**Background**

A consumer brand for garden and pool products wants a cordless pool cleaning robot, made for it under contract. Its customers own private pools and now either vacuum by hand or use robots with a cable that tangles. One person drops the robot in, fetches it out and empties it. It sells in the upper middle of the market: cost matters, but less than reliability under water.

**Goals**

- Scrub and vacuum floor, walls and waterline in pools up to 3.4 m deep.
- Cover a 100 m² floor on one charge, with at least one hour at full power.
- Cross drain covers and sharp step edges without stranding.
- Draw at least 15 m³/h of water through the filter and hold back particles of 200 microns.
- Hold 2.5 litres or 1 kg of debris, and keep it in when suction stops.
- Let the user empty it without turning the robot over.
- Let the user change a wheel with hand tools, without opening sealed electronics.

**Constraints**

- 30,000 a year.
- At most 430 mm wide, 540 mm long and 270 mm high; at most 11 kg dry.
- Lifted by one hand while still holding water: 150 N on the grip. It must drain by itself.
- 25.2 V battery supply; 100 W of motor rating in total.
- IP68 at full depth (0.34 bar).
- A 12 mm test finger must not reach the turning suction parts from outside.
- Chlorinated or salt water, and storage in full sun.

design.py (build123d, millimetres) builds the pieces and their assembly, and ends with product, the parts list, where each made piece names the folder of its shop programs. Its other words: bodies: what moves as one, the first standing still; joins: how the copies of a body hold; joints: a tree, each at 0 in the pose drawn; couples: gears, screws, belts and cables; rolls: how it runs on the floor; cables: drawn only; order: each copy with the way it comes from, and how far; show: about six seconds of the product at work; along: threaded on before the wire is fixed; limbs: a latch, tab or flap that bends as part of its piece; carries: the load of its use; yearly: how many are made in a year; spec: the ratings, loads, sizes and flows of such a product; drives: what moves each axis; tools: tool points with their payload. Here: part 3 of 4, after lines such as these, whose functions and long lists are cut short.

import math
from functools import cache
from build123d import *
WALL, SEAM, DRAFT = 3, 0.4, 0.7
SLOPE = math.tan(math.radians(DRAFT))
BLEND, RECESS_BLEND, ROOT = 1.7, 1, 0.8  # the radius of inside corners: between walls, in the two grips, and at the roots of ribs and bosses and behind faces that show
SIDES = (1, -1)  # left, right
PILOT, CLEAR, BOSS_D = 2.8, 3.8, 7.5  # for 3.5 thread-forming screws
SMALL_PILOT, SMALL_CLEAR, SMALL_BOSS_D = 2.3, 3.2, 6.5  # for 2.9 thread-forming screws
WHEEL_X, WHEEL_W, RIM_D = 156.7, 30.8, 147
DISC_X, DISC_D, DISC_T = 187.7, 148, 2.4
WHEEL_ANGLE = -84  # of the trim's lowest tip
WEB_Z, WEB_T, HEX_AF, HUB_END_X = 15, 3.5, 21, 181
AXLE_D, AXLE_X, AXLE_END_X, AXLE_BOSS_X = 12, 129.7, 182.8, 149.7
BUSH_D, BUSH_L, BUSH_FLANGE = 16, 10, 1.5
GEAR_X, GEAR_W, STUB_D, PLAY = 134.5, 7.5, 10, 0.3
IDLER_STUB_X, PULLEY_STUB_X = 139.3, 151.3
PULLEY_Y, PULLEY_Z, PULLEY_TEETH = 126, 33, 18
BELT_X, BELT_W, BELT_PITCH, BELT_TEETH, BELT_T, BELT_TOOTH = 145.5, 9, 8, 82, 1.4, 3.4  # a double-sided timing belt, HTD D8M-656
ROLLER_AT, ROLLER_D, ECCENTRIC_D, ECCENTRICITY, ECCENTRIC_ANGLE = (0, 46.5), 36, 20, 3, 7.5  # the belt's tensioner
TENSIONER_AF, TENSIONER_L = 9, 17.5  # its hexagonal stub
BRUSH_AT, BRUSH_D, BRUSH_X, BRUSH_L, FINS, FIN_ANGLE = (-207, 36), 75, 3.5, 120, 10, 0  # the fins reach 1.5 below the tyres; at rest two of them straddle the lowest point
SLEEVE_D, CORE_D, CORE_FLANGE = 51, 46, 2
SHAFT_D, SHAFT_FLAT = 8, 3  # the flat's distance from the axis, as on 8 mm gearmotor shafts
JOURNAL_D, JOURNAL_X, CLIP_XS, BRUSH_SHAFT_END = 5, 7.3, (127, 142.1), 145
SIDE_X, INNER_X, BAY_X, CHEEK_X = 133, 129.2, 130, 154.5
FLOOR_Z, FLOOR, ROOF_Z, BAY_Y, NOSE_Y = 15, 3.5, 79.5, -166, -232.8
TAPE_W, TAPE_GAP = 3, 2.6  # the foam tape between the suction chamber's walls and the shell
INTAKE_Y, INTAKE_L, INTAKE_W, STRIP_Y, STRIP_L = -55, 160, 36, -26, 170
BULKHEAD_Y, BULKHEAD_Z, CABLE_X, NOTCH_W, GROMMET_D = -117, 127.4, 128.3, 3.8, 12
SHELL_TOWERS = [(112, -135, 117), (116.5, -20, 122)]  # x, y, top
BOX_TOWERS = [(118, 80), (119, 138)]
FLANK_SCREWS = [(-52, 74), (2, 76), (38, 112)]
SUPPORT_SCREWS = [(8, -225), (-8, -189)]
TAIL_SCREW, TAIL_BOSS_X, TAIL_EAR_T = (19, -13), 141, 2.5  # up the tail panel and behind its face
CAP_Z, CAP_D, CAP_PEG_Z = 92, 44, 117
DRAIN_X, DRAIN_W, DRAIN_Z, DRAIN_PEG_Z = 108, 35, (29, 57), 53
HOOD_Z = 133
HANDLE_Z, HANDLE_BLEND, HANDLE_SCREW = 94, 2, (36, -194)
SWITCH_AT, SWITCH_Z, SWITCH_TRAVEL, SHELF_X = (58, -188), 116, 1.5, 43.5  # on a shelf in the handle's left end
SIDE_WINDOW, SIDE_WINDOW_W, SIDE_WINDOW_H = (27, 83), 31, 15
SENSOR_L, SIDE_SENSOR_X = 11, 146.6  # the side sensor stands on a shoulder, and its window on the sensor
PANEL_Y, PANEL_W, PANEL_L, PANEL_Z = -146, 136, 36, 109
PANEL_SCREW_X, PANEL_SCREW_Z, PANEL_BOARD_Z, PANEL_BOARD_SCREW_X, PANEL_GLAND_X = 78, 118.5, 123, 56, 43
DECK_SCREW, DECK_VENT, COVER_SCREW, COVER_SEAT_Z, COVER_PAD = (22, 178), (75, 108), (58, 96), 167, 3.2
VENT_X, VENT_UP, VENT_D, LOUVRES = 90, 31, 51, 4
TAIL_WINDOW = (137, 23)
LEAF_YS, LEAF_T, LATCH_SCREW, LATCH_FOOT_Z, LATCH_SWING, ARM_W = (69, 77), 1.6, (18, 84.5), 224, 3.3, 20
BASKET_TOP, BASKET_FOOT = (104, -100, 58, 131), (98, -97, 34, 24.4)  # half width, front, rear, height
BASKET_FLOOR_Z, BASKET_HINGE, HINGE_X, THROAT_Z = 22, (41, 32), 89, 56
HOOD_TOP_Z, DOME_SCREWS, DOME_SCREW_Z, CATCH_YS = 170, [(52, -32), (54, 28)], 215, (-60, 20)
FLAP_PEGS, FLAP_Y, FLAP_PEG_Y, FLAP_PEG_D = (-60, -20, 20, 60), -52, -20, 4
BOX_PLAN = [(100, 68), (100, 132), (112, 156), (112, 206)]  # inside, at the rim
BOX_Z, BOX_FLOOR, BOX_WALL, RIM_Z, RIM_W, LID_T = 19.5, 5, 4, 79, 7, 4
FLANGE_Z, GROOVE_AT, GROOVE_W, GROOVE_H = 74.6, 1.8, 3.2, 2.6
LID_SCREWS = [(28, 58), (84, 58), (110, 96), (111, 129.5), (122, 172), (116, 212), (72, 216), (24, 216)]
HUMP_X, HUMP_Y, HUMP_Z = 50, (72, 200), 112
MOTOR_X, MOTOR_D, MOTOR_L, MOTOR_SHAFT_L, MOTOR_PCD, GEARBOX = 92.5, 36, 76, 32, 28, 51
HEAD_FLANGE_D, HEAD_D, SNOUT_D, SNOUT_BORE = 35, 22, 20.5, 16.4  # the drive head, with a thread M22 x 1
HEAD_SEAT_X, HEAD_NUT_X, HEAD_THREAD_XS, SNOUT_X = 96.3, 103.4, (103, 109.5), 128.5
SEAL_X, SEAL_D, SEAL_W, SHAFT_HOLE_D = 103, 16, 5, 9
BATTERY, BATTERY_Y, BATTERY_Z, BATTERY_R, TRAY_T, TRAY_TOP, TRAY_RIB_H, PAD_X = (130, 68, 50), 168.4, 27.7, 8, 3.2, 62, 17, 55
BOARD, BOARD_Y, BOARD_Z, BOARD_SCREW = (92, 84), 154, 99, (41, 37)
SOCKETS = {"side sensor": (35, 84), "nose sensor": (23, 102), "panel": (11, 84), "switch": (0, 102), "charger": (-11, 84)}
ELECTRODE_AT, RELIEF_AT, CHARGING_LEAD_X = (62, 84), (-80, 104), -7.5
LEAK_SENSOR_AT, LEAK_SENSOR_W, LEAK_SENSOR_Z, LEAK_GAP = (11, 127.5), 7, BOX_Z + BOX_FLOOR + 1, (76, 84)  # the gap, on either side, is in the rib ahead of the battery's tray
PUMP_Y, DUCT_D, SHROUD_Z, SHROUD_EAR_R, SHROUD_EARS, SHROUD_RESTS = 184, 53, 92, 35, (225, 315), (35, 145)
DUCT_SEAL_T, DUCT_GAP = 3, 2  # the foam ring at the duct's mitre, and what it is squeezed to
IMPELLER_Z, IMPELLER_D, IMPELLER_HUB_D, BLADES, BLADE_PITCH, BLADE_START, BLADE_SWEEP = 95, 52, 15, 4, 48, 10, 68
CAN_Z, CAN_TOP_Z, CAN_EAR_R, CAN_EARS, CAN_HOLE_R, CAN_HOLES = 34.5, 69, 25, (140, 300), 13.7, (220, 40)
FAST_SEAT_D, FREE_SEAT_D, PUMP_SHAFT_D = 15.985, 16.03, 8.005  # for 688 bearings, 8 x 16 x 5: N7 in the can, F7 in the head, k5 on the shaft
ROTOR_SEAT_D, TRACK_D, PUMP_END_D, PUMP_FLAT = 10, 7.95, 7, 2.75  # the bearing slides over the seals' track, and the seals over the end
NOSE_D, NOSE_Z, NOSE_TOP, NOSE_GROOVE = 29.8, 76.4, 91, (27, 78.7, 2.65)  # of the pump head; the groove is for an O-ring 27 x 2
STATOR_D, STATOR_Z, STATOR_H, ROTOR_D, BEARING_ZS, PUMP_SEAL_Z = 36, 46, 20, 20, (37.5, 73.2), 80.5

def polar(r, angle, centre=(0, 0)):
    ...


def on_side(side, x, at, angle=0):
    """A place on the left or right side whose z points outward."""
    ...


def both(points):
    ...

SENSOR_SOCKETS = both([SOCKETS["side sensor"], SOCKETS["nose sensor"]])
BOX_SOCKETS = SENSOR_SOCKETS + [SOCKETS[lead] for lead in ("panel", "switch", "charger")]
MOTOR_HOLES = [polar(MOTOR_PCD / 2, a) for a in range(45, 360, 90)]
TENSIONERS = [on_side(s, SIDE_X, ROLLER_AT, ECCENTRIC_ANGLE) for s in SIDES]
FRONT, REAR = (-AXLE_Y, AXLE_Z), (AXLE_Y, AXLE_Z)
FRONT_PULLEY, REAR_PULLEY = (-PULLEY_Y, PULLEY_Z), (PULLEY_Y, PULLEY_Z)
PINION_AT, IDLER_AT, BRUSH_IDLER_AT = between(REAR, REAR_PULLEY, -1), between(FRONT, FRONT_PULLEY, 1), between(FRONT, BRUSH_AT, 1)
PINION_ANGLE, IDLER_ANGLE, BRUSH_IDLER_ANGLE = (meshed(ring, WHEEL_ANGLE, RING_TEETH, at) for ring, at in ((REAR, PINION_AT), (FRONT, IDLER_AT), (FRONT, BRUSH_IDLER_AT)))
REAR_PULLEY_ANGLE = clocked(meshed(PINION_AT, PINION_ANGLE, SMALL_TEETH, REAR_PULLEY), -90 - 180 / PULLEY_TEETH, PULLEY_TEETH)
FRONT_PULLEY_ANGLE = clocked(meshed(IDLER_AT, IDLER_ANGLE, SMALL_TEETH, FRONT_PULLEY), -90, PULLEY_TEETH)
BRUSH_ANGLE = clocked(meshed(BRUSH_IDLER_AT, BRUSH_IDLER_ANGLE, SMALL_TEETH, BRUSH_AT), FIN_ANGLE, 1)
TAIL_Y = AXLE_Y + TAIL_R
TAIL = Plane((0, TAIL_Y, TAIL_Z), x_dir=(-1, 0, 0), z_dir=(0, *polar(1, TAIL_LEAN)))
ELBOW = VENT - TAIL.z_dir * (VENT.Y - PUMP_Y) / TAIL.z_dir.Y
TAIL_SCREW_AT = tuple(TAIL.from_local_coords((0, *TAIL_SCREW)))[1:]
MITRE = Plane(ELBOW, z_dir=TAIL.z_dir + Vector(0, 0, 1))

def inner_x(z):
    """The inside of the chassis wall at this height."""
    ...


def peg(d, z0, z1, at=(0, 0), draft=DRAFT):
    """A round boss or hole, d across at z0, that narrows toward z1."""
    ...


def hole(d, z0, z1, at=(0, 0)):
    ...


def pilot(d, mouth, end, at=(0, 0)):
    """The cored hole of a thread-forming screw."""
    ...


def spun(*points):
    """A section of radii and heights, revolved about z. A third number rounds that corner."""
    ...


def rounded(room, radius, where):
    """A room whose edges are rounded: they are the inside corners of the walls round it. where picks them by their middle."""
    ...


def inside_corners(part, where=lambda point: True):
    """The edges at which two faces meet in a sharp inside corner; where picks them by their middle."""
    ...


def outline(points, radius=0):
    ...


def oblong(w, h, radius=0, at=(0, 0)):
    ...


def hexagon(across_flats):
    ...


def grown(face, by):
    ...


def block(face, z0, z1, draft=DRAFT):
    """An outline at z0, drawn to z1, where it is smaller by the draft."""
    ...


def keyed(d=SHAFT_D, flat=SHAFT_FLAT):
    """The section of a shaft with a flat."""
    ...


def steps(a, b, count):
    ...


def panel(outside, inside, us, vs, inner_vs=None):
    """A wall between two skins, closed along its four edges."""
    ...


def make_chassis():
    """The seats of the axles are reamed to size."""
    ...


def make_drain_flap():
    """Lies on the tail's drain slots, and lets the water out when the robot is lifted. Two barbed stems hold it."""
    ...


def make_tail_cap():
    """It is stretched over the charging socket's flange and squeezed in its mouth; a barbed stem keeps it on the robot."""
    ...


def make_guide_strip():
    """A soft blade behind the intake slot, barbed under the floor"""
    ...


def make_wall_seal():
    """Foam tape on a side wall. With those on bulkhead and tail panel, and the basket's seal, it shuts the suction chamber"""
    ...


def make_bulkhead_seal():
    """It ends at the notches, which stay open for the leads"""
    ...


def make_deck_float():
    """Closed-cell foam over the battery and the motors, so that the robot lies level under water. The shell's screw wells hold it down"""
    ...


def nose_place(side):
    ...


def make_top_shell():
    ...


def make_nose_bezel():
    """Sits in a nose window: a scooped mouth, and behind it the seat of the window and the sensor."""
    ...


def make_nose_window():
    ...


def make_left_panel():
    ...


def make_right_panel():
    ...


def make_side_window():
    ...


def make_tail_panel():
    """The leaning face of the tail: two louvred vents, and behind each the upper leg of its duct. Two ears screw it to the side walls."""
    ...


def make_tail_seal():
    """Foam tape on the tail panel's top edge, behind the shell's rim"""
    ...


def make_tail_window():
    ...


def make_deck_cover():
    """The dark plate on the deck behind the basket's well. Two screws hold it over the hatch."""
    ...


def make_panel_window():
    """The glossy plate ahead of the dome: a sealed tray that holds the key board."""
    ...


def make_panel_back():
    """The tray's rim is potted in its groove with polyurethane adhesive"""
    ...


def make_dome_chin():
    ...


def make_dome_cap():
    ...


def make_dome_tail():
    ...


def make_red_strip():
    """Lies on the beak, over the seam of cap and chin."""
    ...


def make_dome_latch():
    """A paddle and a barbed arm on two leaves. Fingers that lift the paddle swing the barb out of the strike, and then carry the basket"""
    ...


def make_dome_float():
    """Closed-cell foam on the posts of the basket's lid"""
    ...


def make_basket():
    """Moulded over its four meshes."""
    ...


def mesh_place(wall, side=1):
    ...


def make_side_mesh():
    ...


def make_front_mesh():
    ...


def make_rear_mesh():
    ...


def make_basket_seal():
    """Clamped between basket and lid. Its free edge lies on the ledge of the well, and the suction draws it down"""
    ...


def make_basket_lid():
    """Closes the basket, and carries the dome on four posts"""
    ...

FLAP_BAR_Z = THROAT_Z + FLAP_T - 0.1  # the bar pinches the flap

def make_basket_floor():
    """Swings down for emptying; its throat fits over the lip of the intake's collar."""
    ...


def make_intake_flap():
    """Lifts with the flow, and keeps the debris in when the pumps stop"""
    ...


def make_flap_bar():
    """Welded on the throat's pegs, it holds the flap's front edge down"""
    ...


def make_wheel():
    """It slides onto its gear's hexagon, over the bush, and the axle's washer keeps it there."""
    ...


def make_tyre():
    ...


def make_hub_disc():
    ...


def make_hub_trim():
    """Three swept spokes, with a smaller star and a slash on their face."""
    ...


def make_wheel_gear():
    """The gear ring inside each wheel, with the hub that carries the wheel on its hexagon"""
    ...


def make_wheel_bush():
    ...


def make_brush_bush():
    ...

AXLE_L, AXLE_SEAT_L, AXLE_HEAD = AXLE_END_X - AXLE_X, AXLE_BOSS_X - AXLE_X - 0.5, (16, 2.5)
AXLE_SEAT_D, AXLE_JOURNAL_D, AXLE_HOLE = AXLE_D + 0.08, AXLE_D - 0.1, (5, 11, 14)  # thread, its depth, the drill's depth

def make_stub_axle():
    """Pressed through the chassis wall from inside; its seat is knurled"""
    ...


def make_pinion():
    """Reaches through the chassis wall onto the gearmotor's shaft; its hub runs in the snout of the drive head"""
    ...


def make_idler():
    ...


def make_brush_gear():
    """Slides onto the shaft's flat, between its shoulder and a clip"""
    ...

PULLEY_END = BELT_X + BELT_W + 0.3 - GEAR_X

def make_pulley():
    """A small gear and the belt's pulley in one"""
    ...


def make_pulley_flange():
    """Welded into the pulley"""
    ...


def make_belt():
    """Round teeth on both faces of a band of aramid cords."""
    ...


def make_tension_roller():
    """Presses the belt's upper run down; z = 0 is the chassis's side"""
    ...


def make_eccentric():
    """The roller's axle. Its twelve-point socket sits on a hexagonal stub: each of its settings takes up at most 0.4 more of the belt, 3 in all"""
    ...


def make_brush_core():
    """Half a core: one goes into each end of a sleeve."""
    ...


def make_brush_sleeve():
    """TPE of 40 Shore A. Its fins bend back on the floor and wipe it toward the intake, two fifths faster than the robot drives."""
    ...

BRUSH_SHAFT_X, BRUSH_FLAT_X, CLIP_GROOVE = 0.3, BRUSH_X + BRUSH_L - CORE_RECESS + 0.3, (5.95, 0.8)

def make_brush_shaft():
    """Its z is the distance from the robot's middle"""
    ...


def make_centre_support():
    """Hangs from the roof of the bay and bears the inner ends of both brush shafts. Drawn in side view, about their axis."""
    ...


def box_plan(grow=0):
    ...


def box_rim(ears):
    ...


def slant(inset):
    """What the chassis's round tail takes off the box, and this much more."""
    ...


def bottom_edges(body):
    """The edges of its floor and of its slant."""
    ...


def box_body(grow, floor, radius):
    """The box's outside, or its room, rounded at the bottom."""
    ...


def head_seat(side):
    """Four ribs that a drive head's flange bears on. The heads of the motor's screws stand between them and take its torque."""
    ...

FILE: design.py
@cache
def box_blank():
    floor = BOX_Z + BOX_FLOOR
    w, l, _ = BATTERY
    groove = block(box_plan(GROOVE_AT + GROOVE_W), RIM_Z, RIM_Z - GROOVE_H, 0) - block(box_plan(GROOVE_AT), RIM_Z, RIM_Z - GROOVE_H, 0)
    with BuildPart() as box:
        add(box_body(BOX_WALL, BOX_Z, 1.5 * BOX_WALL))
        add(block(box_rim(LID_SCREWS + BOX_TOWERS), RIM_Z, FLANGE_Z, 0))
        fillet(inside_corners(box.part, lambda p: p.Z < FLANGE_Z + 0.01), BLEND)
        add([peg(BOSS_D, FLANGE_Z, RIM_Z - 12, at) for at in both(LID_SCREWS + BOX_TOWERS)])
        add(box_body(0, floor, BOX_WALL / 2), mode=Mode.SUBTRACT)
        # Two ribs stiffen the floor; the rear one and two short ones hold the battery's tray. Leaked water runs through its gaps to the leak sensor
        rear, end, (near, far) = BATTERY_Y - l / 2 - TRAY_T - 0.9, BOX_PLAN[0][0] + 1, LEAK_GAP
        ribs = [(-end, end, 90, 10), (-near, near, rear, TRAY_RIB_H), (far, end, rear, TRAY_RIB_H), (-end, -far, rear, TRAY_RIB_H)]
        add([block(oblong(b - a, 2.6, at=((a + b) / 2, y)), floor, floor + h) for a, b, y, h in ribs])
        add([block(oblong(2.2, 20, at=(s * (w / 2 + TRAY_T + 0.7), BATTERY_Y - 18)), floor, floor + 20) for s in SIDES])
        add(head_seat(1) + head_seat(-1))
        fillet(inside_corners(box.part, lambda p: p.Z < FLANGE_Z - 1 and abs(p.Z - floor - TRAY_RIB_H) > 0.01), ROOT)
        add(rounded(groove, 0.5, lambda p: p.Z < RIM_Z - GROOVE_H + 0.01), mode=Mode.SUBTRACT)
        add([pilot(PILOT, RIM_Z, RIM_Z - 12, at) for at in both(LID_SCREWS)] + [pilot(PILOT, RIM_Z - 12, RIM_Z, at) for at in both(BOX_TOWERS)], mode=Mode.SUBTRACT)
    return box.part


def head_hole(side, reach=110):
    """The drive head's hole, the seat of its O-ring 22 x 1.5, and the face for its nut."""
    r, gland = HEAD_D / 2 + 0.05, HEAD_NUT_X - 2.6
    return on_side(side, 0, PINION_AT) * spun((0, 99), (r, 99), (r, gland), (r + 1.15, gland), (r + 1.15, HEAD_NUT_X - 0.4), (r + 1.5, HEAD_NUT_X), (16, HEAD_NUT_X), (16, reach), (0, reach))


def make_motor_box():
    with BuildPart() as box:
        add(box_blank())
        add([head_hole(s) for s in SIDES], mode=Mode.SUBTRACT)
    return box.part


def make_box_gasket():
    with BuildPart() as gasket:
        add(block(box_plan(GROOVE_AT + GROOVE_W - 0.6), 0, 3.3, 0))
        add(block(box_plan(GROOVE_AT + 0.6), 0, 3.3, 0), mode=Mode.SUBTRACT)
    return gasket.part


def round_pump(side, r, angles):
    return [polar(r, a if side > 0 else 180 - a, (side * VENT_X, PUMP_Y)) for a in angles]


def board_screws():
    return [(a * BOARD_SCREW[0], BOARD_Y + b * BOARD_SCREW[1]) for a in SIDES for b in SIDES]


def make_box_lid():
    top, ceiling, collar = RIM_Z + LID_T, HUMP_Z - LID_T, NOSE_Z + 0.1
    hump = oblong(2 * HUMP_X, HUMP_Y[1] - HUMP_Y[0], 8, (0, sum(HUMP_Y) / 2))
    rim, pumps, bore = box_rim(LID_SCREWS), [Pos(s * VENT_X, PUMP_Y) for s in SIDES], NOSE_D / 2 + 0.1
    bosses = [(SMALL_BOSS_D, SMALL_PILOT, RIM_Z, CAN_TOP_Z, [at for s in SIDES for at in round_pump(s, CAN_EAR_R, CAN_EARS)]),
              (BOSS_D, PILOT, top, SHROUD_Z, [at for s in SIDES for at in round_pump(s, SHROUD_EAR_R, SHROUD_EARS)]),
              (SMALL_BOSS_D, SMALL_PILOT, ceiling, BOARD_Z, board_screws()), (BOSS_D, PILOT, HUMP_Z, HUMP_Z + 12, both([DECK_SCREW]))]
    with BuildPart() as lid:
        extrude(Pos(0, 0, RIM_Z) * rim, LID_T, dir=(0, 0, 1), taper=1)
        add(block(grown(hump, 2), top, HUMP_Z, 1.5))
        add(block(grown(hump, -1), RIM_Z, ceiling, 1.5), mode=Mode.SUBTRACT)
        fillet(inside_corners(lid.part, lambda p: abs(p.Z - top) < 0.01 or abs(p.Z - ceiling) < 0.01), BLEND)
        fillet(lid.edges().group_by(Axis.Z)[-1], BLEND + WALL)
        # For each pump: the collar of its head, the bosses of can and shroud, and the shroud's rests
        add([place * peg(NOSE_D + 6, RIM_Z, collar) for place in pumps])
        add([peg(3.4, top, SHROUD_Z, at) for s in SIDES for at in round_pump(s, DUCT_D / 2 + 3.8, SHROUD_RESTS)])
        add([peg(d, foot, end, at) for d, _, foot, end, places in bosses for at in places])
        fillet(inside_corners(lid.part, lambda p: not RIM_Z + 0.01 < p.Z < top - 0.01), ROOT)
        add([pilot(bore, end, foot, at) for _, bore, foot, end, places in bosses for at in places], mode=Mode.SUBTRACT)
        add([place * spun((0, collar), (bore + 0.6, collar), (bore + 0.06, collar + 1.2), (bore, top), (0, top)) for place in pumps], mode=Mode.SUBTRACT)
        add([*(hole(CLEAR, RIM_Z, top, at) for at in both(LID_SCREWS)), *(hole(8.2, ceiling, HUMP_Z, at) for at in BOX_SOCKETS), hole(12.2, RIM_Z, top, RELIEF_AT)], mode=Mode.SUBTRACT)
        # The electrodes' holes, each with the seat of an O-ring 4 x 1
        add([cut for at in both([ELECTRODE_AT]) for cut in (hole(4.1, RIM_Z, top, at), hole(6.5, top - 0.75, top, at))], mode=Mode.SUBTRACT)
    return lid.part


MOTOR_PILOT, HEAD_CHAMFER = (20.03, 2.3), 0.5
SEALS_END_X = SEAL_X + 2 * SEAL_W + 0.5

def make_drive_head():
    """Screwed to the gearmotor on its pilot, it holds the seals and bears the pinion, all on one axis, and leads the motor's heat into the water. Its z is the robot's x."""
    (pilot_d, pilot_l), c, thread_end = MOTOR_PILOT, HEAD_CHAMFER, HEAD_THREAD_XS[1]
    outside = [(HEAD_FLANGE_D / 2, MOTOR_X), (HEAD_FLANGE_D / 2, HEAD_SEAT_X), (HEAD_D / 2, HEAD_SEAT_X), (HEAD_D / 2, thread_end), (SNOUT_D / 2, thread_end + 1), (SNOUT_D / 2, SNOUT_X - c), (SNOUT_D / 2 - c, SNOUT_X)]
    inside = [(SNOUT_BORE / 2 + c, SNOUT_X), (SNOUT_BORE / 2, SNOUT_X - c), (SNOUT_BORE / 2, SEALS_END_X + 0.7), (SEAL_D / 2, SEALS_END_X), (SEAL_D / 2, SEAL_X), (SHAFT_HOLE_D / 2, SEAL_X),
              (SHAFT_HOLE_D / 2, MOTOR_X + pilot_l), (pilot_d / 2, MOTOR_X + pilot_l), (pilot_d / 2, MOTOR_X + c), (pilot_d / 2 + c, MOTOR_X)]
    with BuildPart() as head:
        add(spun(*outside, *inside))
        add([hole(3.2, MOTOR_X, HEAD_SEAT_X, at) for at in MOTOR_HOLES], mode=Mode.SUBTRACT)
    return head.part


def make_battery_tray():
    """Closed-cell foam: the pack lies in it, and touches no rib or wall."""
    (w, l, _), wall = BATTERY, BOX_PLAN[-1][1] - 0.25
    front = BATTERY_Y - l / 2 - TRAY_T
    pocket = block(oblong(w, l, BATTERY_R, (0, BATTERY_Y)), TRAY_TOP, BATTERY_Z, 0.55)
    with BuildPart() as tray:
        add(block(oblong(w + 2 * TRAY_T, wall - front, BATTERY_R + TRAY_T, (0, (wall + front) / 2)), TRAY_TOP, BOX_Z + BOX_FLOOR))
        add(slant(BOX_WALL), mode=Mode.SUBTRACT)
        fillet(bottom_edges(tray.part), BOX_WALL / 2)  # it clears the box's corners
        add(pocket.fillet(BATTERY_R - 0.4, pocket.edges().group_by(Axis.Z)[0]), mode=Mode.SUBTRACT)
    return tray.part


def make_battery_pad():
    with BuildPart() as pad:
        add(block(oblong(12, 44), 0, 2, 0))
    return pad.part


def make_main_board():
    with BuildPart() as board:
        add(block(oblong(*BOARD, 4), 0, 1.6, 0))
        add([hole(3.2, 0, 2, (x, y - BOARD_Y)) for x, y in board_screws()], mode=Mode.SUBTRACT)
    return board.part


def make_leak_sensor():
    """A strip with two bare tracks at its lower end, soldered and glued on edge under the main board"""
    length = BOARD_Z - 1.6 - LEAK_SENSOR_Z
    with BuildPart() as sensor:
        add(block(oblong(LEAK_SENSOR_W, length, at=(0, length / 2)), 0, 1.6, 0))
    return sensor.part


PANEL_BOARD = (124, 27)


def make_panel_board():
    with BuildPart() as board:
        add(block(oblong(*PANEL_BOARD, 3), 0, 1.6, 0))
        add([hole(3.2, 0, 2, (s * PANEL_BOARD_SCREW_X, 0)) for s in SIDES], mode=Mode.SUBTRACT)
    return board.part


# ---------------------------------------------------------------- pumps, about their axis, at their height in the robot
CAN_BORE_D, CAN_MOUTH = STATOR_D + 0.05, (36.4, 2.5)  # for the stator, and for the head's spigot


def can_casting():
    r, seat, bearing = STATOR_D / 2, STATOR_Z, BEARING_ZS[0]
    with BuildPart() as can:
        add(spun((0, CAN_Z), (r + 2.1, CAN_Z), (r + 2.6, CAN_TOP_Z), (0, CAN_TOP_Z)))
        add([block(outline([polar(r + 1, a - 13), polar(r + 1, a + 13), polar(CAN_EAR_R + 3.6, a + 7), polar(CAN_EAR_R + 3.6, a - 7)], 1.5), CAN_TOP_Z, CAN_TOP_Z - 2.5, 0) for a in CAN_EARS])
        add(spun((0, CAN_Z), (6.3, CAN_Z), (6.6, bearing), (7.4, bearing), (7.7, bearing + 4.3), (8.4, bearing + 5), (10.4, bearing + 5), (10.8, bearing), (r - 1.6, bearing), (r - 1.1, seat), (r - 0.8, seat), (r - 0.15, CAN_TOP_Z), (0, CAN_TOP_Z)), mode=Mode.SUBTRACT)
        add([hole(SMALL_CLEAR, CAN_TOP_Z, CAN_TOP_Z - 3, polar(CAN_EAR_R, a)) for a in CAN_EARS] + [peg(4.8, bearing, CAN_Z, polar(CAN_HOLE_R, a), 3) for a in CAN_HOLES], mode=Mode.SUBTRACT)
    return can.part


def make_motor_can():
    """Die-cast; it leads the stator's heat up to the head. It is bored for head, stator and bearing in one chucking."""
    casting, (mouth_d, mouth) = can_casting(), CAN_MOUTH
    with BuildPart() as can:
        add(casting)
        add([hole(FAST_SEAT_D, BEARING_ZS[0], STATOR_Z), hole(CAN_BORE_D, STATOR_Z, CAN_TOP_Z), hole(mouth_d, CAN_TOP_Z - mouth, CAN_TOP_Z)], mode=Mode.SUBTRACT)
    return can.part


SPIGOT_D, SPIGOT_Z, PUMP_HEAD_D, WINDING_ROOM = CAN_MOUTH[0] + 0.05, CAN_TOP_Z - 2.3, 40, (32, 68.5)
NOSE_CONE = [(NOSE_D / 2, RIM_Z + LID_T + 0.5), (11, NOSE_TOP - 1), (10, NOSE_TOP)]


def make_pump_head():
    """Pressed into the can, it holds the upper bearing and the seals. Its nose stands through the lid in the pump's inflow, which cools the motor."""
    (groove_d, groove_z, groove_w), (room_d, room_z), c, r = NOSE_GROOVE, WINDING_ROOM, HEAD_CHAMFER, NOSE_D / 2
    outside = [(SPIGOT_D / 2 - c, SPIGOT_Z), (SPIGOT_D / 2, SPIGOT_Z + c), (SPIGOT_D / 2, CAN_TOP_Z), (PUMP_HEAD_D / 2, CAN_TOP_Z), (PUMP_HEAD_D / 2, NOSE_Z), (r, NOSE_Z),
               (r, groove_z), (groove_d / 2, groove_z), (groove_d / 2, groove_z + groove_w), (r, groove_z + groove_w), *NOSE_CONE]
    inside = [(SEAL_D / 2 + c, NOSE_TOP), (SEAL_D / 2, NOSE_TOP - c), (SEAL_D / 2, PUMP_SEAL_Z), (6, PUMP_SEAL_Z), (6, RIM_Z), (FREE_SEAT_D / 2, RIM_Z), (FREE_SEAT_D / 2, room_z + c),
              (FREE_SEAT_D / 2 + c, room_z), (room_d / 2, room_z), (room_d / 2, SPIGOT_Z)]
    with BuildPart() as head:
        add(spun(*outside, *inside))
    return head.part


PUMP_SHAFT_TOP, PUMP_SHAFT_HOLE = IMPELLER_Z + 9, (3, 8, 10.5)
SHOULDER_ZS, TRACK_ZS = (BEARING_ZS[0] + 5, BEARING_ZS[1]), (BEARING_ZS[1] + 5.5, NOSE_TOP + 0.5)


def make_pump_shaft():
    """Each bearing is pressed against a shoulder. The seals go on last, up a cone of 15 degrees."""
    r, end, foot, (thread, tapped, drilled) = PUMP_SHAFT_D / 2, PUMP_END_D / 2, BEARING_ZS[0], PUMP_SHAFT_HOLE
    with BuildPart() as shaft:
        add(spun((0, foot), (r - 0.4, foot), (r, foot + 0.4), (r, TRACK_ZS[0]), (TRACK_D / 2, TRACK_ZS[0]), (TRACK_D / 2, TRACK_ZS[1]), (end, TRACK_ZS[1] + 1.8), (end, PUMP_SHAFT_TOP - 0.4), (end - 0.4, PUMP_SHAFT_TOP), (0, PUMP_SHAFT_TOP)))
        add(hole(ROTOR_SEAT_D, *SHOULDER_ZS))
        add([hole(thread, PUMP_SHAFT_TOP, PUMP_SHAFT_TOP - tapped), hole(2.5, PUMP_SHAFT_TOP, PUMP_SHAFT_TOP - drilled)], mode=Mode.SUBTRACT)
        add(block(oblong(4, 10, at=(PUMP_FLAT + 2, 0)), IMPELLER_Z, PUMP_SHAFT_TOP + 1, 0), mode=Mode.SUBTRACT)
    return shaft.part


BLADE_T = 2.2


def blade_skin(rise):
    """A left-handed helicoid from inside the hub to the tip: the impeller's drag tightens its screw."""
    return lambda u, v: Vector(*polar(7 + (IMPELLER_D / 2 - 7) * u, -BLADE_SWEEP * v), IMPELLER_Z + 0.4 + rise + BLADE_PITCH * BLADE_SWEEP * v / 360)


def make_impeller():
    top = PUMP_SHAFT_TOP + 3
    vane = panel(blade_skin(BLADE_T), blade_skin(0), steps(0, 1, 3), steps(0, 1, 10))
    with BuildPart() as impeller:
        add(peg(IMPELLER_HUB_D, IMPELLER_Z, top))
        add([Rot(0, 0, 360 * k / BLADES + BLADE_START) * vane for k in range(BLADES)])
        add([block(keyed(PUMP_END_D + 0.04, PUMP_FLAT + 0.02), PUMP_SHAFT_TOP, IMPELLER_Z, -0.55), hole(3.2, IMPELLER_Z, top)], mode=Mode.SUBTRACT)
    return impeller.part


def make_shroud():
    """The lower leg of the duct, round the impeller. The sockets of its ears centre it on the lid's bosses."""
    r, lip = DUCT_D / 2, SHROUD_Z + 2.5
    wider = lambda z: (ELBOW.Z - z) * SLOPE
    with BuildPart() as shroud:
        add(spun((r + 2.6, SHROUD_Z), (r + 4.4, SHROUD_Z), (r + 4.4, lip), (r + 2.5 + wider(lip), lip), (r + 2.5 + wider(145), 145), (r + wider(145), 145), (r + wider(lip + 1), lip + 1), (r + 1.1, lip - 1.2)))
        split(bisect_by=Plane((0, 0, ELBOW.Z), z_dir=MITRE.z_dir), keep=Keep.BOTTOM)
        ears = [polar(SHROUD_EAR_R, a) for a in SHROUD_EARS]
        add([peg(BOSS_D + 3.6, SHROUD_Z, end, at) for at in ears for end in (lip, SHROUD_Z - 2.2)])
        add([cut for at in ears for cut in (hole(CLEAR, SHROUD_Z, lip, at), peg(BOSS_D - 0.15, SHROUD_Z, SHROUD_Z - 3, at, -5))], mode=Mode.SUBTRACT)
    return shroud.part


def make_duct_seal():
    """Self-adhesive foam on the shroud's mitre; the tail panel's duct squeezes it."""
    stretch = 1 / MITRE.z_dir.Z
    with BuildPart() as seal:
        with BuildSketch():
            Ellipse(DUCT_D / 2 + 4, (DUCT_D / 2 + 4) * stretch)
            Ellipse(DUCT_D / 2, DUCT_D / 2 * stretch, mode=Mode.SUBTRACT)
        extrude(amount=DUCT_SEAL_T)
    return seal.part


# ---------------------------------------------------------------- bought parts
def tapping_screw(d, length):
    head_d, head = {3.5: (6.6, 2.9), 2.9: (5.5, 2.4)}[d]
    with BuildPart() as screw:
        add(spun((0, -length), (0.1 * d, -length), (d / 2, 0.8 * d - length), (d / 2, 0), (head_d / 2, 0), (head_d / 2, 0.58 * head), (0.34 * head_d, head), (0, head)))
        add([block(oblong(w, h), head, 0.45 * head, 0) for w, h in ((d, 0.8), (0.8, d))], mode=Mode.SUBTRACT)
    return screw.part


def button_screw(d, length):
    head_d, head, key = {3: (5.7, 1.65, 2), 4: (7.6, 2.2, 2.5), 5: (9.5, 2.75, 3)}[d]
    with BuildPart() as screw:
        add(spun((0, -length), (0.38 * d, -length), (d / 2, 0.12 * d - length), (d / 2, 0), (head_d / 2, 0), (head_d / 2, 0.15 * head), (0.42 * head_d, 0.5 * head), (0.21 * head_d, head), (0, head)))
        add(block(hexagon(key), head, 0.4 * head, 0), mode=Mode.SUBTRACT)
    return screw.part


def cap_screw(d, length):
    head_d, key = {3: (5.5, 2.5)}[d]
    with BuildPart() as screw:
        add(spun((0, -length), (0.38 * d, -length), (d / 2, 0.12 * d - length), (d / 2, 0), (head_d / 2, 0), (head_d / 2, d), (0, d)))
        add(block(hexagon(key), d, 0.45 * d, 0), mode=Mode.SUBTRACT)
    return screw.part


def nut(d, across_flats, height):
    with BuildPart() as part:
        add(block(hexagon(across_flats), 0, height, 0))
        add(hole(d, 0, height), mode=Mode.SUBTRACT)
    return part.part


def o_ring(bore, cord):
    with BuildPart() as part:
        Torus((bore + cord) / 2, cord / 2)
    return part.part


def ring(bore, d, z0, z1):
    with BuildPart() as part:
        add(hole(d, z0, z1))
        if bore:
            add(hole(bore, z0, z1), mode=Mode.SUBTRACT)
    return part.part


def make_clip():
    with BuildPart() as clip:
        add(ring(CLIP_GROOVE[0], 12, 0, 0.7))
        add(block(outline([(0, -2.65), (0, 2.65), (2, 2.65), (7, 4), (7, -4), (2, -2.65)]), 0, 1, 0), mode=Mode.SUBTRACT)
    return clip.part


def make_lip_seal():
    """Radial shaft seal 8 x 16 x 5, DIN 3760. Two run on each shaft, with grease packed between them."""
    with BuildPart() as seal:
        add(spun((4.4, 0), (8.1, 0), (8.1, SEAL_W), (6.8, SEAL_W), (6.8, 1.4), (5.4, 1.4), (5.2, 4.4), (4.4, 4.4), (3.85, 3.4), (4.4, 2)))
    return seal.part


def make_gland():
    with BuildPart() as gland:
        add([hole(12, -8, 5.5), block(hexagon(15), 0, 3.5, 0), spun((0, 5.5), (8.4, 5.5), (8.4, 16), (6, 22), (0, 22))])
        add(hole(6, -8, 22), mode=Mode.SUBTRACT)
    return gland.part


def make_relief_valve():
    """An O-ring in its flange seals on the lid."""
    with BuildPart() as valve:
        add([hole(12, -8, 0), block(hexagon(17), 0, 4, 0), peg(15, 4, 7, draft=15)])
        add(hole(5, -8, 2), mode=Mode.SUBTRACT)
    return valve.part


def make_ring_terminal():
    with BuildPart() as terminal:
        add([hole(8, 0, 0.8), block(oblong(8, 3, at=(6, 0)), 0, 0.8, 0), block(oblong(5, 3, at=(10.5, 0)), 0, 2.4, 0)])
        add(hole(4.3, 0, 1), mode=Mode.SUBTRACT)
    return terminal.part


def make_switch():
    """Its lead is potted into its back."""
    with BuildPart() as switch:
        add([peg(14, 0, 2, draft=15), hole(12, 0, -12), hole(10, -12, -20)])
        add(hole(9.1, 2, -3 - SWITCH_TRAVEL), mode=Mode.SUBTRACT)
    return switch.part


def make_box_socket():
    """M8 round connector, IEC 61076-2-104. An O-ring in its flange seals on the lid."""
    with BuildPart() as socket:
        add([hole(8, -8, 11), block(hexagon(11), 0, 3, 0)])
        add(hole(5.5, 11, 4), mode=Mode.SUBTRACT)
    return socket.part


def make_box_plug():
    with BuildPart() as plug:
        add(spun((4, 4), (5, 4), (5, 15), (4.3, 15), (4.3, 26), (2.6, 32), (0, 32), (0, 11), (4, 11)))
    return plug.part


def make_grommet():
    r, wall = GROMMET_D / 2, SIDE_X - inner_x(SIDE_WINDOW[1]) + 0.1
    with BuildPart() as grommet:
        add(spun((1.25, -1.5), (r + 2, -1.5), (r + 2, 0), (r, 0), (r, wall), (r + 0.7, wall), (r - 0.4, wall + 2), (1.25, wall + 2)))
    return grommet.part


def make_charging_socket():
    """Its lead is moulded into its back, so that no terminal lies in the water."""
    with BuildPart() as socket:
        add([hole(16, 0, 3.5), hole(12, 0, -12), peg(10, -12, -19, draft=15)])
        add(hole(9, 3.5, -5), mode=Mode.SUBTRACT)
        add([hole(1.5, -5, 1, (s * 2, 0)) for s in SIDES])
    return socket.part


def make_gearmotor():
    """36 mm planetary gearmotor: pilot 20, four M3 on a 28 circle."""
    with BuildPart() as motor:
        add([hole(MOTOR_D, 0, -34), hole(MOTOR_D - 1, -34, -36), hole(MOTOR_D, -36, -MOTOR_L), hole(20, 0, 2)])
        add([hole(SHAFT_D + 0.04, 2, -12), *(hole(3, 0, -7, at) for at in MOTOR_HOLES)], mode=Mode.SUBTRACT)
    return motor.part


def make_gearmotor_shaft():
    with BuildPart() as shaft:
        add(spun((0, -11.9), (4, -11.9), (4, MOTOR_SHAFT_L - 0.5), (3.5, MOTOR_SHAFT_L), (0, MOTOR_SHAFT_L)))
        add([hole(4, MOTOR_SHAFT_L, MOTOR_SHAFT_L - 9), *(block(oblong(4, 10, at=(s * (SHAFT_FLAT + 2), 0)), MOTOR_SHAFT_L - 10, MOTOR_SHAFT_L, 0) for s in SIDES)], mode=Mode.SUBTRACT)
    return shaft.part


def make_stator():
    with BuildPart() as stator:
        add([hole(STATOR_D, STATOR_Z, STATOR_Z + STATOR_H - 2), hole(STATOR_D - 5, STATOR_Z - 3, STATOR_Z + STATOR_H + 1)])
        add(hole(ROTOR_D + 0.8, 0, 100), mode=Mode.SUBTRACT)
    return stator.part


def make_rotor():
    with BuildPart() as rotor:
        add(hole(ROTOR_D, STATOR_Z, STATOR_Z + STATOR_H - 2))
        add(hole(ROTOR_SEAT_D + 0.05, 0, 100), mode=Mode.SUBTRACT)
    return rotor.part


def make_battery():
    w, l, h = BATTERY
    with BuildPart() as pack:
        Box(w, l, h, align=(Align.CENTER, Align.CENTER, Align.MIN))
        fillet(pack.edges(), BATTERY_R)
    return pack.part


def range_sensor(w, h, radius):
    with BuildPart() as sensor:
        add(block(oblong(w, h, radius), 0, -SENSOR_L, 0))
    return sensor.part


# ---------------------------------------------------------------- assembly
DOWN = Rot(180, 0, 0)  # a screw with its head down
CORNERS = [(s, at) for s in SIDES for at in (FRONT, REAR)]
IDLERS = [(s, at, a) for s in SIDES for at, a in ((IDLER_AT, IDLER_ANGLE), (BRUSH_IDLER_AT, BRUSH_IDLER_ANGLE))]
PULLEYS = [(s, at, a) for s in SIDES for at, a in ((FRONT_PULLEY, FRONT_PULLEY_ANGLE), (REAR_PULLEY, REAR_PULLEY_ANGLE))]
PUMPS = [Pos(s * VENT_X, PUMP_Y) for s in SIDES]
MOTORS = [on_side(s, MOTOR_X, PINION_AT) for s in SIDES]
SIDE_WINDOW_X, NOSE_SEAT, KEYS = SIDE_SENSOR_X + SENSOR_L, -7, (-24, 0, 24)
HEADS, ELECTRODES, TERMINAL_Z = [on_side(s, 0, PINION_AT) for s in SIDES], both([ELECTRODE_AT]), RIM_Z - 0.8
SOCKET = Location(Plane((0, TAIL_Y, CAP_Z), x_dir=(-1, 0, 0), z_dir=(0, 1, 0)))


def inward(side, x, at, angle=0):
    """A place whose z points to the middle of the robot, with its x where on_side has it."""
    return on_side(side, x, at, angle) * DOWN


if __name__ == "__main__":
    wheel, tyre, disc, trim, wheel_gear, wheel_bush, axle = make_wheel(), make_tyre(), make_hub_disc(), make_hub_trim(), make_wheel_gear(), make_wheel_bush(), make_stub_axle()
    pinion, idler, brush_gear, pulley, flange, belt = make_pinion(), make_idler(), make_brush_gear(), make_pulley(), make_pulley_flange(), make_belt()
    core, sleeve, brush_shaft, brush_bush, clip = make_brush_core(), make_brush_sleeve(), make_brush_shaft(), make_brush_bush(), make_clip()
    bezel, nose_window, side_window, tail_window_pane, drain_flap, side_mesh = make_nose_bezel(), make_nose_window(), make_side_window(), make_tail_window(), make_drain_flap(), make_side_mesh()
    drive_head, gearmotor, gearmotor_shaft, seal, pad, terminal, gland = make_drive_head(), make_gearmotor(), make_gearmotor_shaft(), make_lip_seal(), make_battery_pad(), make_ring_terminal(), make_gland()
    roller, eccentric, pump_head, duct_seal = make_tension_roller(), make_eccentric(), make_pump_head(), make_duct_seal()
    lock_nut, socket_nut, head_nut, electrode_nut = nut(12, 15, 3), nut(8, 10, 2.5), nut(HEAD_D, 27, 4), nut(4, 7, 3.2)
    drive_ring, pump_ring, electrode_ring = o_ring(HEAD_D, 1.5), o_ring(NOSE_GROOVE[0], 2), o_ring(4, 1)
    can, stator, rotor, pump_shaft, impeller, shroud = make_motor_can(), make_stator(), make_rotor(), make_pump_shaft(), make_impeller(), make_shroud()
    wall_seal, box_socket, box_plug, grommet = make_wall_seal(), make_box_socket(), make_box_plug(), make_grommet()
    screw, short_screw, long_screw, small_screw = (tapping_screw(*size) for size in ((3.5, 13), (3.5, 9.5), (3.5, 22), (2.9, 9.5)))
    impeller_screw, m4_screw, axle_screw = (button_screw(*size) for size in ((3, 10), (4, 10), (5, 10)))
    inner_ring, outer_ring, stub_washer, axle_washer = ring(8, 10.6, 0, 5), ring(10.8, 16, 0, 5), ring(4.3, 12, 0, 1), ring(5.3, 30, 0, 1.5)
    motor_screw, hinge_pin = cap_screw(3, 10), ring(0, 4, 0, 10)  # the pin's grooves are not drawn
    key_pad, wave_washer = ring(0, 10, 0, HOOD_Z + 0.5 - PANEL_BOARD_Z - 1.6), ring(12.8, 15.8, BEARING_ZS[1] + 5, RIM_Z)  # both at their squeezed height, the washer without its waves
    nose_sensor, side_sensor = range_sensor(37.8, 14.8, 6.9), range_sensor(SIDE_WINDOW_W - 0.2, SIDE_WINDOW_H - 0.2, 2)
    assembly = Compound(children=[
        Location() * make_chassis(),  # Chassis-1
        Location() * make_top_shell(),  # Top shell-1
        Location() * make_left_panel(),  # Left panel-1
        Location() * make_right_panel(),  # Right panel-1
        Location(TAIL) * make_tail_panel(),  # Tail panel-1
        *[Location(TAIL) * Pos(-s * TAIL_WINDOW[0], TAIL_WINDOW[1], -1.55) * tail_window_pane for s in SIDES],  # Tail window
        Location(TAIL) * make_tail_seal(),  # Tail seal-1
        Location() * make_deck_cover(),  # Deck cover-1
        Pos(*SWITCH_AT, SWITCH_Z) * make_switch(),  # Switch-1
        Pos(*SWITCH_AT, SWITCH_Z) * ring(0, 9, -3, 4),  # Switch button-1
        Pos(*SWITCH_AT, SWITCH_Z - WALL) * DOWN * nut(12, 14, 2),  # Switch nut-1
        Location() * make_panel_window(),  # Panel window-1
        Location() * make_panel_back(),  # Panel back-1
        Pos(0, PANEL_Y, PANEL_BOARD_Z) * make_panel_board(),  # Panel board-1
        *[Pos(x, PANEL_Y, PANEL_BOARD_Z + 1.6) * key_pad for x in KEYS],  # Key pad
        *[nose_place(s) * bezel for s in SIDES],  # Nose bezel
        *[nose_place(s) * Pos(0, 2.5, NOSE_SEAT - 0.05) * nose_window for s in SIDES],  # Nose window
        *[nose_place(s) * Pos(0, 2.5, NOSE_SEAT - 0.1) * nose_sensor for s in SIDES],  # Nose sensor
        *[on_side(s, SIDE_WINDOW_X, SIDE_WINDOW) * side_window for s in SIDES],  # Side window
        *[on_side(s, SIDE_WINDOW_X, SIDE_WINDOW) * side_sensor for s in SIDES],  # Side sensor
        *[Pos(s * DRAIN_X, 0) * drain_flap for s in SIDES],  # Drain flap
        SOCKET * make_tail_cap(),  # Tail cap-1
        SOCKET * make_charging_socket(),  # Charging socket-1
        Pos(0, STRIP_Y, FLOOR_Z + FLOOR) * make_guide_strip(),  # Guide strip-1
        *[Pos(s * (SIDE_X - TAPE_W / 2), 0) * wall_seal for s in SIDES],  # Wall seal
        Pos(0, BULKHEAD_Y, BULKHEAD_Z) * make_bulkhead_seal(),  # Bulkhead seal-1
        *[on_side(s, inner_x(SIDE_WINDOW[1]) - 0.05, SIDE_WINDOW) * grommet for s in SIDES],  # Grommet
        Location() * make_deck_float(),  # Deck float-1
        Location() * make_dome_cap(),  # Dome cap-1
        Location() * make_dome_chin(),  # Dome chin-1
        Location() * make_dome_tail(),  # Dome tail-1
        Location() * make_red_strip(),  # Red strip-1
        Location() * make_dome_float(),  # Dome float-1
        Location() * make_dome_latch(),  # Dome latch-1
        Location() * make_basket(),  # Basket-1
        Pos(0, 0, BASKET_TOP[3]) * make_basket_seal(),  # Basket seal-1
        Location() * make_basket_lid(),  # Basket lid-1
        Location() * make_basket_floor(),  # Basket floor-1
        *[mesh_place("side", s) * side_mesh for s in SIDES],  # Side mesh
        mesh_place("front") * make_front_mesh(),  # Front mesh-1
        mesh_place("rear") * make_rear_mesh(),  # Rear mesh-1
        Pos(0, FLAP_Y, THROAT_Z) * make_intake_flap(),  # Intake flap-1
        Pos(0, FLAP_Y, FLAP_BAR_Z) * make_flap_bar(),  # Flap bar-1
        *[on_side(s, HINGE_X - 5, BASKET_HINGE) * hinge_pin for s in SIDES],  # Hinge pin
        *[on_side(s, AXLE_X, at) * axle for s, at in CORNERS],  # Stub axle
        *[on_side(s, GEAR_X, at, WHEEL_ANGLE) * wheel_gear for s, at in CORNERS],  # Wheel gear
        *[on_side(s, AXLE_BOSS_X + 0.3 + BUSH_FLANGE, at) * wheel_bush for s, at in CORNERS],  # Wheel bush
        *[inward(s, HUB_END_X, at) * wheel_bush for s, at in CORNERS],  # Wheel bush
        *[on_side(s, WHEEL_X, at, WHEEL_ANGLE) * wheel for s, at in CORNERS],  # Wheel
        *[on_side(s, WHEEL_X, at, WHEEL_ANGLE) * tyre for s, at in CORNERS],  # Tyre
        *[on_side(s, DISC_X, at, WHEEL_ANGLE) * disc for s, at in CORNERS],  # Hub disc
        *[on_side(s, DISC_X + DISC_T, at, WHEEL_ANGLE) * trim for s, at in CORNERS],  # Hub trim
        *[on_side(s, AXLE_END_X, at) * axle_washer for s, at in CORNERS],  # Axle washer
        *[on_side(s, AXLE_END_X + 1.5, at) * axle_screw for s, at in CORNERS],  # Axle screw
        *[on_side(s, GEAR_X, PINION_AT, PINION_ANGLE) * pinion for s in SIDES],  # Pinion
        *[on_side(s, MOTOR_X + MOTOR_SHAFT_L + 3, PINION_AT) * m4_screw for s in SIDES],  # Pinion screw
        *[on_side(s, GEAR_X, at, a) * idler for s, at, a in IDLERS],  # Idler
        *[on_side(s, GEAR_X, at, a) * pulley for s, at, a in PULLEYS],  # Pulley
        *[on_side(s, GEAR_X + PULLEY_END, at) * flange for s, at, _ in PULLEYS],  # Pulley flange
        *[on_side(s, IDLER_STUB_X, at) * stub_washer for s, at, _ in IDLERS],  # Stub washer
        *[on_side(s, PULLEY_STUB_X, at) * stub_washer for s, at, _ in PULLEYS],  # Stub washer
        *[on_side(s, IDLER_STUB_X + 1, at) * short_screw for s, at, _ in IDLERS],  # Idler screw
        *[on_side(s, PULLEY_STUB_X + 1, at) * screw for s, at, _ in PULLEYS],  # Pulley screw
        *[on_side(1, x, (0, PULLEY_Z)) * belt for x in (BELT_X, -BELT_X - BELT_W)],  # Belt
        *[place * roller for place in TENSIONERS],  # Tension roller
        *[place * eccentric for place in TENSIONERS],  # Eccentric
        *[place * Pos(ECCENTRICITY, 0, TENSIONER_L + 2.5) * screw for place in TENSIONERS],  # Eccentric screw
        on_side(1, 0, BRUSH_AT) * make_centre_support(),  # Centre support-1
        *[place(s, x, BRUSH_AT, BRUSH_ANGLE) * core for s in SIDES for place, x in ((on_side, BRUSH_X), (inward, BRUSH_X + BRUSH_L))],  # Brush core
        *[on_side(s, BRUSH_X + CORE_FLANGE, BRUSH_AT, FIN_ANGLE) * sleeve for s in SIDES],  # Brush sleeve
        *[on_side(s, 0, BRUSH_AT, BRUSH_ANGLE) * brush_shaft for s in SIDES],  # Brush shaft
        *[on_side(s, BAY_X - 0.25, BRUSH_AT) * brush_bush for s in SIDES],  # Brush bush
        *[on_side(s, x + 0.05, BRUSH_AT, BRUSH_ANGLE) * clip for x in CLIP_XS for s in SIDES],  # Clip
        *[on_side(s, GEAR_X, BRUSH_AT, BRUSH_ANGLE) * brush_gear for s in SIDES],  # Brush gear
        Location() * make_motor_box(),  # Motor box-1
        Pos(0, 0, RIM_Z - GROOVE_H) * make_box_gasket(),  # Box gasket-1
        Location() * make_box_lid(),  # Box lid-1
        *[place * drive_head for place in HEADS],  # Drive head
        *[place * Pos(0, 0, HEAD_NUT_X - 1.7) * drive_ring for place in HEADS],  # Drive O-ring
        *[place * Pos(0, 0, HEAD_NUT_X) * head_nut for place in HEADS],  # Head nut
        *[place * gearmotor for place in MOTORS],  # Gearmotor
        *[on_side(s, MOTOR_X, PINION_AT, PINION_ANGLE) * gearmotor_shaft for s in SIDES],  # Gearmotor shaft
        *[place * Pos(*at, HEAD_SEAT_X) * motor_screw for place in HEADS for at in MOTOR_HOLES],  # Motor screw
        *[on_side(s, SEAL_X + k * SEAL_W, PINION_AT) * seal for k in (0, 1) for s in SIDES],  # Lip seal
        *[place * Pos(0, 0, PUMP_SEAL_Z + k * SEAL_W) * seal for k in (0, 1) for place in PUMPS],  # Lip seal
        Pos(0, BATTERY_Y, BATTERY_Z) * make_battery(),  # Battery-1
        Location() * make_battery_tray(),  # Battery tray-1
        *[Pos(s * PAD_X, BATTERY_Y - 6, RIM_Z) * DOWN * pad for s in SIDES],  # Battery pad
        Pos(0, BOARD_Y, BOARD_Z) * Rot(0, 180, 0) * make_main_board(),  # Main board-1
        Location(Plane((*LEAK_SENSOR_AT, LEAK_SENSOR_Z), x_dir=(1, 0, 0), z_dir=(0, -1, 0))) * make_leak_sensor(),  # Leak sensor-1
        *[Pos(*at, RIM_Z + LID_T) * m4_screw for at in ELECTRODES],  # Electrode
        *[Pos(*at, RIM_Z + LID_T - 0.375) * electrode_ring for at in ELECTRODES],  # Electrode O-ring
        *[Pos(*at, RIM_Z) * Rot(0, 0, 90) * DOWN * terminal for at in ELECTRODES],  # Ring terminal
        *[Pos(*at, TERMINAL_Z) * DOWN * electrode_nut for at in ELECTRODES],  # Electrode nut

        Pos(*RELIEF_AT, RIM_Z + LID_T) * make_relief_valve(),  # Relief valve-1
        *[Pos(*at, HUMP_Z) * box_socket for at in SENSOR_SOCKETS],  # Sensor socket
        *[Pos(*at, HUMP_Z) * box_plug for at in SENSOR_SOCKETS],  # Sensor plug
        Pos(*SOCKETS["panel"], HUMP_Z) * box_socket,  # Panel socket-1
        Pos(*SOCKETS["panel"], HUMP_Z) * box_plug,  # Panel plug-1
        Pos(*SOCKETS["switch"], HUMP_Z) * box_socket,  # Switch socket-1
        Pos(*SOCKETS["switch"], HUMP_Z) * box_plug,  # Switch plug-1
        Pos(*SOCKETS["charger"], HUMP_Z) * box_socket,  # Power socket-1
        Pos(*SOCKETS["charger"], HUMP_Z) * box_plug,  # Power plug-1
        *[Pos(*at, HUMP_Z - LID_T) * DOWN * socket_nut for at in BOX_SOCKETS],  # Socket nut
        Pos(PANEL_GLAND_X, PANEL_Y, PANEL_Z - 2.4) * DOWN * gland,  # Gland-1
        Pos(PANEL_GLAND_X, PANEL_Y, PANEL_Z) * lock_nut,  # Lock nut
        SOCKET * Pos(0, 0, -FLOOR) * DOWN * lock_nut,  # Lock nut
        Pos(*RELIEF_AT, RIM_Z) * DOWN * lock_nut,  # Lock nut
        *[place * Rot(0, 0, turn) * can for place, turn in zip(PUMPS, (0, 180 - sum(CAN_EARS)))],  # Motor can
        *[place * pump_head for place in PUMPS],  # Pump head
        *[place * Pos(0, 0, NOSE_GROOVE[1] + NOSE_GROOVE[2] / 2) * pump_ring for place in PUMPS],  # Pump O-ring
        *[place * stator for place in PUMPS],  # Pump stator
        *[place * rotor for place in PUMPS],  # Pump rotor
        *[place * pump_shaft for place in PUMPS],  # Pump shaft
        *[place * Pos(0, 0, z) * inner_ring for z in BEARING_ZS for place in PUMPS],  # Bearing inner ring
        *[place * Pos(0, 0, z) * outer_ring for z in BEARING_ZS for place in PUMPS],  # Bearing outer ring
        *[place * wave_washer for place in PUMPS],  # Wave washer
        *[place * impeller for place in PUMPS],  # Impeller
        *[place * Pos(0, 0, PUMP_SHAFT_TOP + 3) * impeller_screw for place in PUMPS],  # Impeller screw
        *[place * shroud for place in PUMPS],  # Shroud
        *[Location(Plane((s * VENT_X, PUMP_Y, ELBOW.Z), x_dir=(1, 0, 0), z_dir=MITRE.z_dir)) * duct_seal for s in SIDES],  # Duct seal
        *[Pos(*at, RIM_Z + LID_T) * screw for at in both(LID_SCREWS)],  # Lid screw
        *[Pos(*at, RIM_Z - 15) * DOWN * screw for at in both(BOX_TOWERS)],  # Box screw
        *[Pos(x, y, top - 3) * DOWN * screw for x, y, top in both(SHELL_TOWERS)],  # Shell screw
        *[Pos(*at, HANDLE_Z) * screw for at in both([HANDLE_SCREW])],  # Shell screw
        *[Pos(*at, HUMP_Z + 12 + WALL) * screw for at in both([DECK_SCREW])],  # Shell screw
        *[Pos(*at, ROOF_Z - 3) * DOWN * screw for at in SUPPORT_SCREWS],  # Support screw
        *[Pos(*at, DOME_SCREW_Z - 3) * DOWN * screw for at in both(DOME_SCREWS)],  # Dome screw
        *[inward(s, inner_x(at[1] - 3.3), at) * long_screw for s in SIDES for at in FLANK_SCREWS],  # Flank screw
        *[on_side(s, TAIL_BOSS_X + TAIL_EAR_T, TAIL_SCREW_AT) * short_screw for s in SIDES],  # Tail screw
        *[Pos(*at, COVER_SEAT_Z + COVER_PAD) * small_screw for at in both([COVER_SCREW])],  # Cover screw
        *[Pos(*at, LATCH_FOOT_Z - 3) * DOWN * small_screw for at in both([LATCH_SCREW])],  # Latch screw
        *[Pos(*at, SHROUD_Z + 2.5) * short_screw for s in SIDES for at in round_pump(s, SHROUD_EAR_R, SHROUD_EARS)],  # Shroud screw
        *[Pos(*at, PANEL_SCREW_Z) * DOWN * screw for at in both([(PANEL_SCREW_X, PANEL_Y)])],  # Panel screw
        *[Pos(*at, CAN_TOP_Z - 2.5) * DOWN * small_screw for s in SIDES for at in round_pump(s, CAN_EAR_R, CAN_EARS)],  # Can screw
        *[Pos(*at, BOARD_Z - 1.6) * DOWN * small_screw for at in board_screws()],  # Board screw
        *[Pos(s * PANEL_BOARD_SCREW_X, PANEL_Y, PANEL_BOARD_Z) * DOWN * small_screw for s in SIDES],  # Key board screw
    ])


# ---------------------------------------------------------------- product
def made(name, material, finish, **more):
    return {name: {"folder": name.lower().replace(" ", "_"), "material": material, "finish": finish, **more}}


def bought(names, what, **more):
    return {name: {"bought": what, **more} for name in names.split(", ")}


def copies(name, *numbers):
    return [f"{name}-{n}" for n in numbers]


def tapped(d, pitch, start, end, male=False):
    return {"male": male, "d": d, "pitch": pitch, "from": list(start), "to": list(end)}


def put(what, way=None, travel=60, **more):
    step = {"put": [what] if isinstance(what, str) else what, **more}
    return {**step, "from": list(way), "travel": travel} if way else step


def each_side(name, per_side=1, way=1, travel=80, first=1):
    """Steps that put a side's copies on from outside (way 1) or from inside (way -1)."""
    return [put(copies(name, *range(first + k * per_side, first + (k + 1) * per_side)), (s * way, 0, 0), travel) for k, s in enumerate(SIDES)]


def group(name, *steps_):
    return {"group": name, "steps": list(steps_)}


ABOVE, UNDER, BEHIND = (0, 0, 1), (0, 0, -1), (0, 1, 0)
MATT, GLOSS, DARK, RED, WHITE, RUBBER = "#2c2c2e plastic", "#0b0e14 plastic", "#15161a plastic", "#b81e18 plastic", "#e6e4dc plastic", "black rubber"
STAINLESS, ANODISED = "stainless steel", "dark grey anodised aluminium"
GEARMOTOR = f"brushless planetary gear motor {MOTOR_D} mm 24 V 10 W {GEARBOX}:1 with Hall encoder and driver"
PUSH_SWITCH = "latching push switch M12, 36 V 2 A, IP68, with potted lead"
pieces = {
    **made("Chassis", "ASA", MATT), **made("Top shell", "ASA", MATT), **made("Left panel", "ASA", MATT), **made("Right panel", "ASA", MATT), **made("Tail panel", "ASA", MATT),
    **made("Tail window", "PC", GLOSS), **made("Deck cover", "ASA", GLOSS), **made("Panel window", "PC", GLOSS), **made("Panel back", "PC", DARK),
    **made("Nose bezel", "ASA", MATT), **made("Nose window", "PC", GLOSS), **made("Side window", "PC", GLOSS),
    **made("Drain flap", "silicone", RUBBER), **made("Tail cap", "silicone", RUBBER), **made("Guide strip", "TPE", RUBBER),
    **made("Deck float", "foam", "#d8d8d0 plastic"), **made("Dome float", "foam", "#d8d8d0 plastic"),
    **made("Dome cap", "ASA", GLOSS), **made("Dome chin", "ASA", GLOSS), **made("Dome tail", "ASA", GLOSS), **made("Red strip", "PC", "#e8301c plastic"),
    **made("Dome latch", "acetal (POM)", DARK), **made("Basket seal", "silicone", RUBBER), **made("Duct seal", "foam", RUBBER),
    **made("Basket", "PP", DARK), **made("Basket lid", "PP", DARK), **made("Basket floor", "acetal (POM)", DARK), **made("Intake flap", "silicone", "#c8ccd0 plastic"), **made("Flap bar", "acetal (POM)", DARK),
    **made("Side mesh", "fabric", "#d6d6dc plastic"), **made("Front mesh", "fabric", "#d6d6dc plastic"), **made("Rear mesh", "fabric", "#d6d6dc plastic"),
    **made("Stub axle", "stainless steel 316", STAINLESS, threads=[tapped(5, 0.8, (0, 0, AXLE_L), (0, 0, AXLE_L - AXLE_HOLE[1]))]),
    **made("Wheel gear", "acetal (POM)", WHITE), **made("Wheel bush", "acetal (POM)", WHITE), **made("Wheel", "acetal (POM)", DARK), **made("Tyre", "TPU", "#2a2a2b plastic"),
    **made("Hub disc", "ASA", "#303033 plastic"), **made("Hub trim", "ASA", RED),
    **made("Pinion", "acetal (POM)", WHITE), **made("Idler", "acetal (POM)", WHITE), **made("Brush gear", "acetal (POM)", WHITE),
    **made("Pulley", "acetal (POM)", DARK), **made("Pulley flange", "acetal (POM)", DARK), **made("Tension roller", "acetal (POM)", WHITE), **made("Eccentric", "ASA", DARK),
    **made("Centre support", "acetal (POM)", DARK), **made("Brush core", "ABS", DARK), **made("Brush sleeve", "TPE", "#242426 plastic"),
    **made("Brush shaft", "stainless steel 316", STAINLESS), **made("Brush bush", "acetal (POM)", DARK),
    **made("Motor box", "PC-ABS", "#55585e plastic"), **made("Box lid", "PC-ABS", "#55585e plastic"), **made("Box gasket", "silicone", "#d8702c plastic"),
    **made("Drive head", "aluminium 6061-T6", ANODISED, threads=[tapped(HEAD_D, 1, (0, 0, HEAD_THREAD_XS[1]), (0, 0, HEAD_THREAD_XS[0]), True)]), **made("Pump head", "aluminium 6061-T6", ANODISED),
    **made("Battery tray", "foam", DARK), **made("Battery pad", "foam", DARK),
    **made("Main board", "FR4", "green plastic"), **made("Panel board", "FR4", "green plastic"), **made("Leak sensor", "FR4", "green plastic"),
    **made("Motor can", "aluminium A380", "black paint"), **made("Impeller", "PP-GF30", "#3a6ea8 plastic"), **made("Shroud", "ASA", MATT),
    **made("Pump shaft", "stainless steel 316", STAINLESS, threads=[tapped(3, 0.5, (0, 0, PUMP_SHAFT_TOP), (0, 0, PUMP_SHAFT_TOP - PUMP_SHAFT_HOLE[1]))]),
    **bought("Gearmotor", GEARMOTOR, finish="steel", grams=380,
             threads=[tapped(3, 0.5, (*at, 0), (*at, -7)) for at in MOTOR_HOLES]),
    **bought("Gearmotor shaft", GEARMOTOR, finish=STAINLESS, material="stainless steel 316", grams=17,
             threads=[tapped(4, 0.7, (0, 0, MOTOR_SHAFT_L), (0, 0, MOTOR_SHAFT_L - 9))]),
    **bought("Pump stator", "frameless brushless motor 36 mm 24 V 40 W", finish="copper", grams=105), **bought("Pump rotor", "frameless brushless motor 36 mm 24 V 40 W", finish="steel", grams=40),
    **bought("Bearing inner ring, Bearing outer ring", "BEARING 688"),
    **bought("Lip seal", "radial shaft seal 8 x 16 x 5 FKM", finish=RUBBER, material="rubber FKM", grams=1.5),
    **bought("Battery", "lithium-ion battery pack, 7 pouch cells, 25.2 V 7.5 Ah with protection board and thermistor, board and cell tabs potted", finish="#2f6fd0 plastic", grams=1000),
    **bought("Nose sensor, Side sensor", "potted infrared range sensor 5 V IP68", finish=DARK, grams=12),
    **bought("Key pad", "conductive foam pad 10 x 12 for a touch key", finish="#8a8a8a plastic", material="foam", grams=0.2),
    **bought("Charging socket", "charging socket M12 2-pole 30 V 3 A, IP68 front and back, moulded on its lead", finish=DARK, grams=9, threads=[tapped(12, 1.5, (0, 0, 0), (0, 0, -12), True)]),
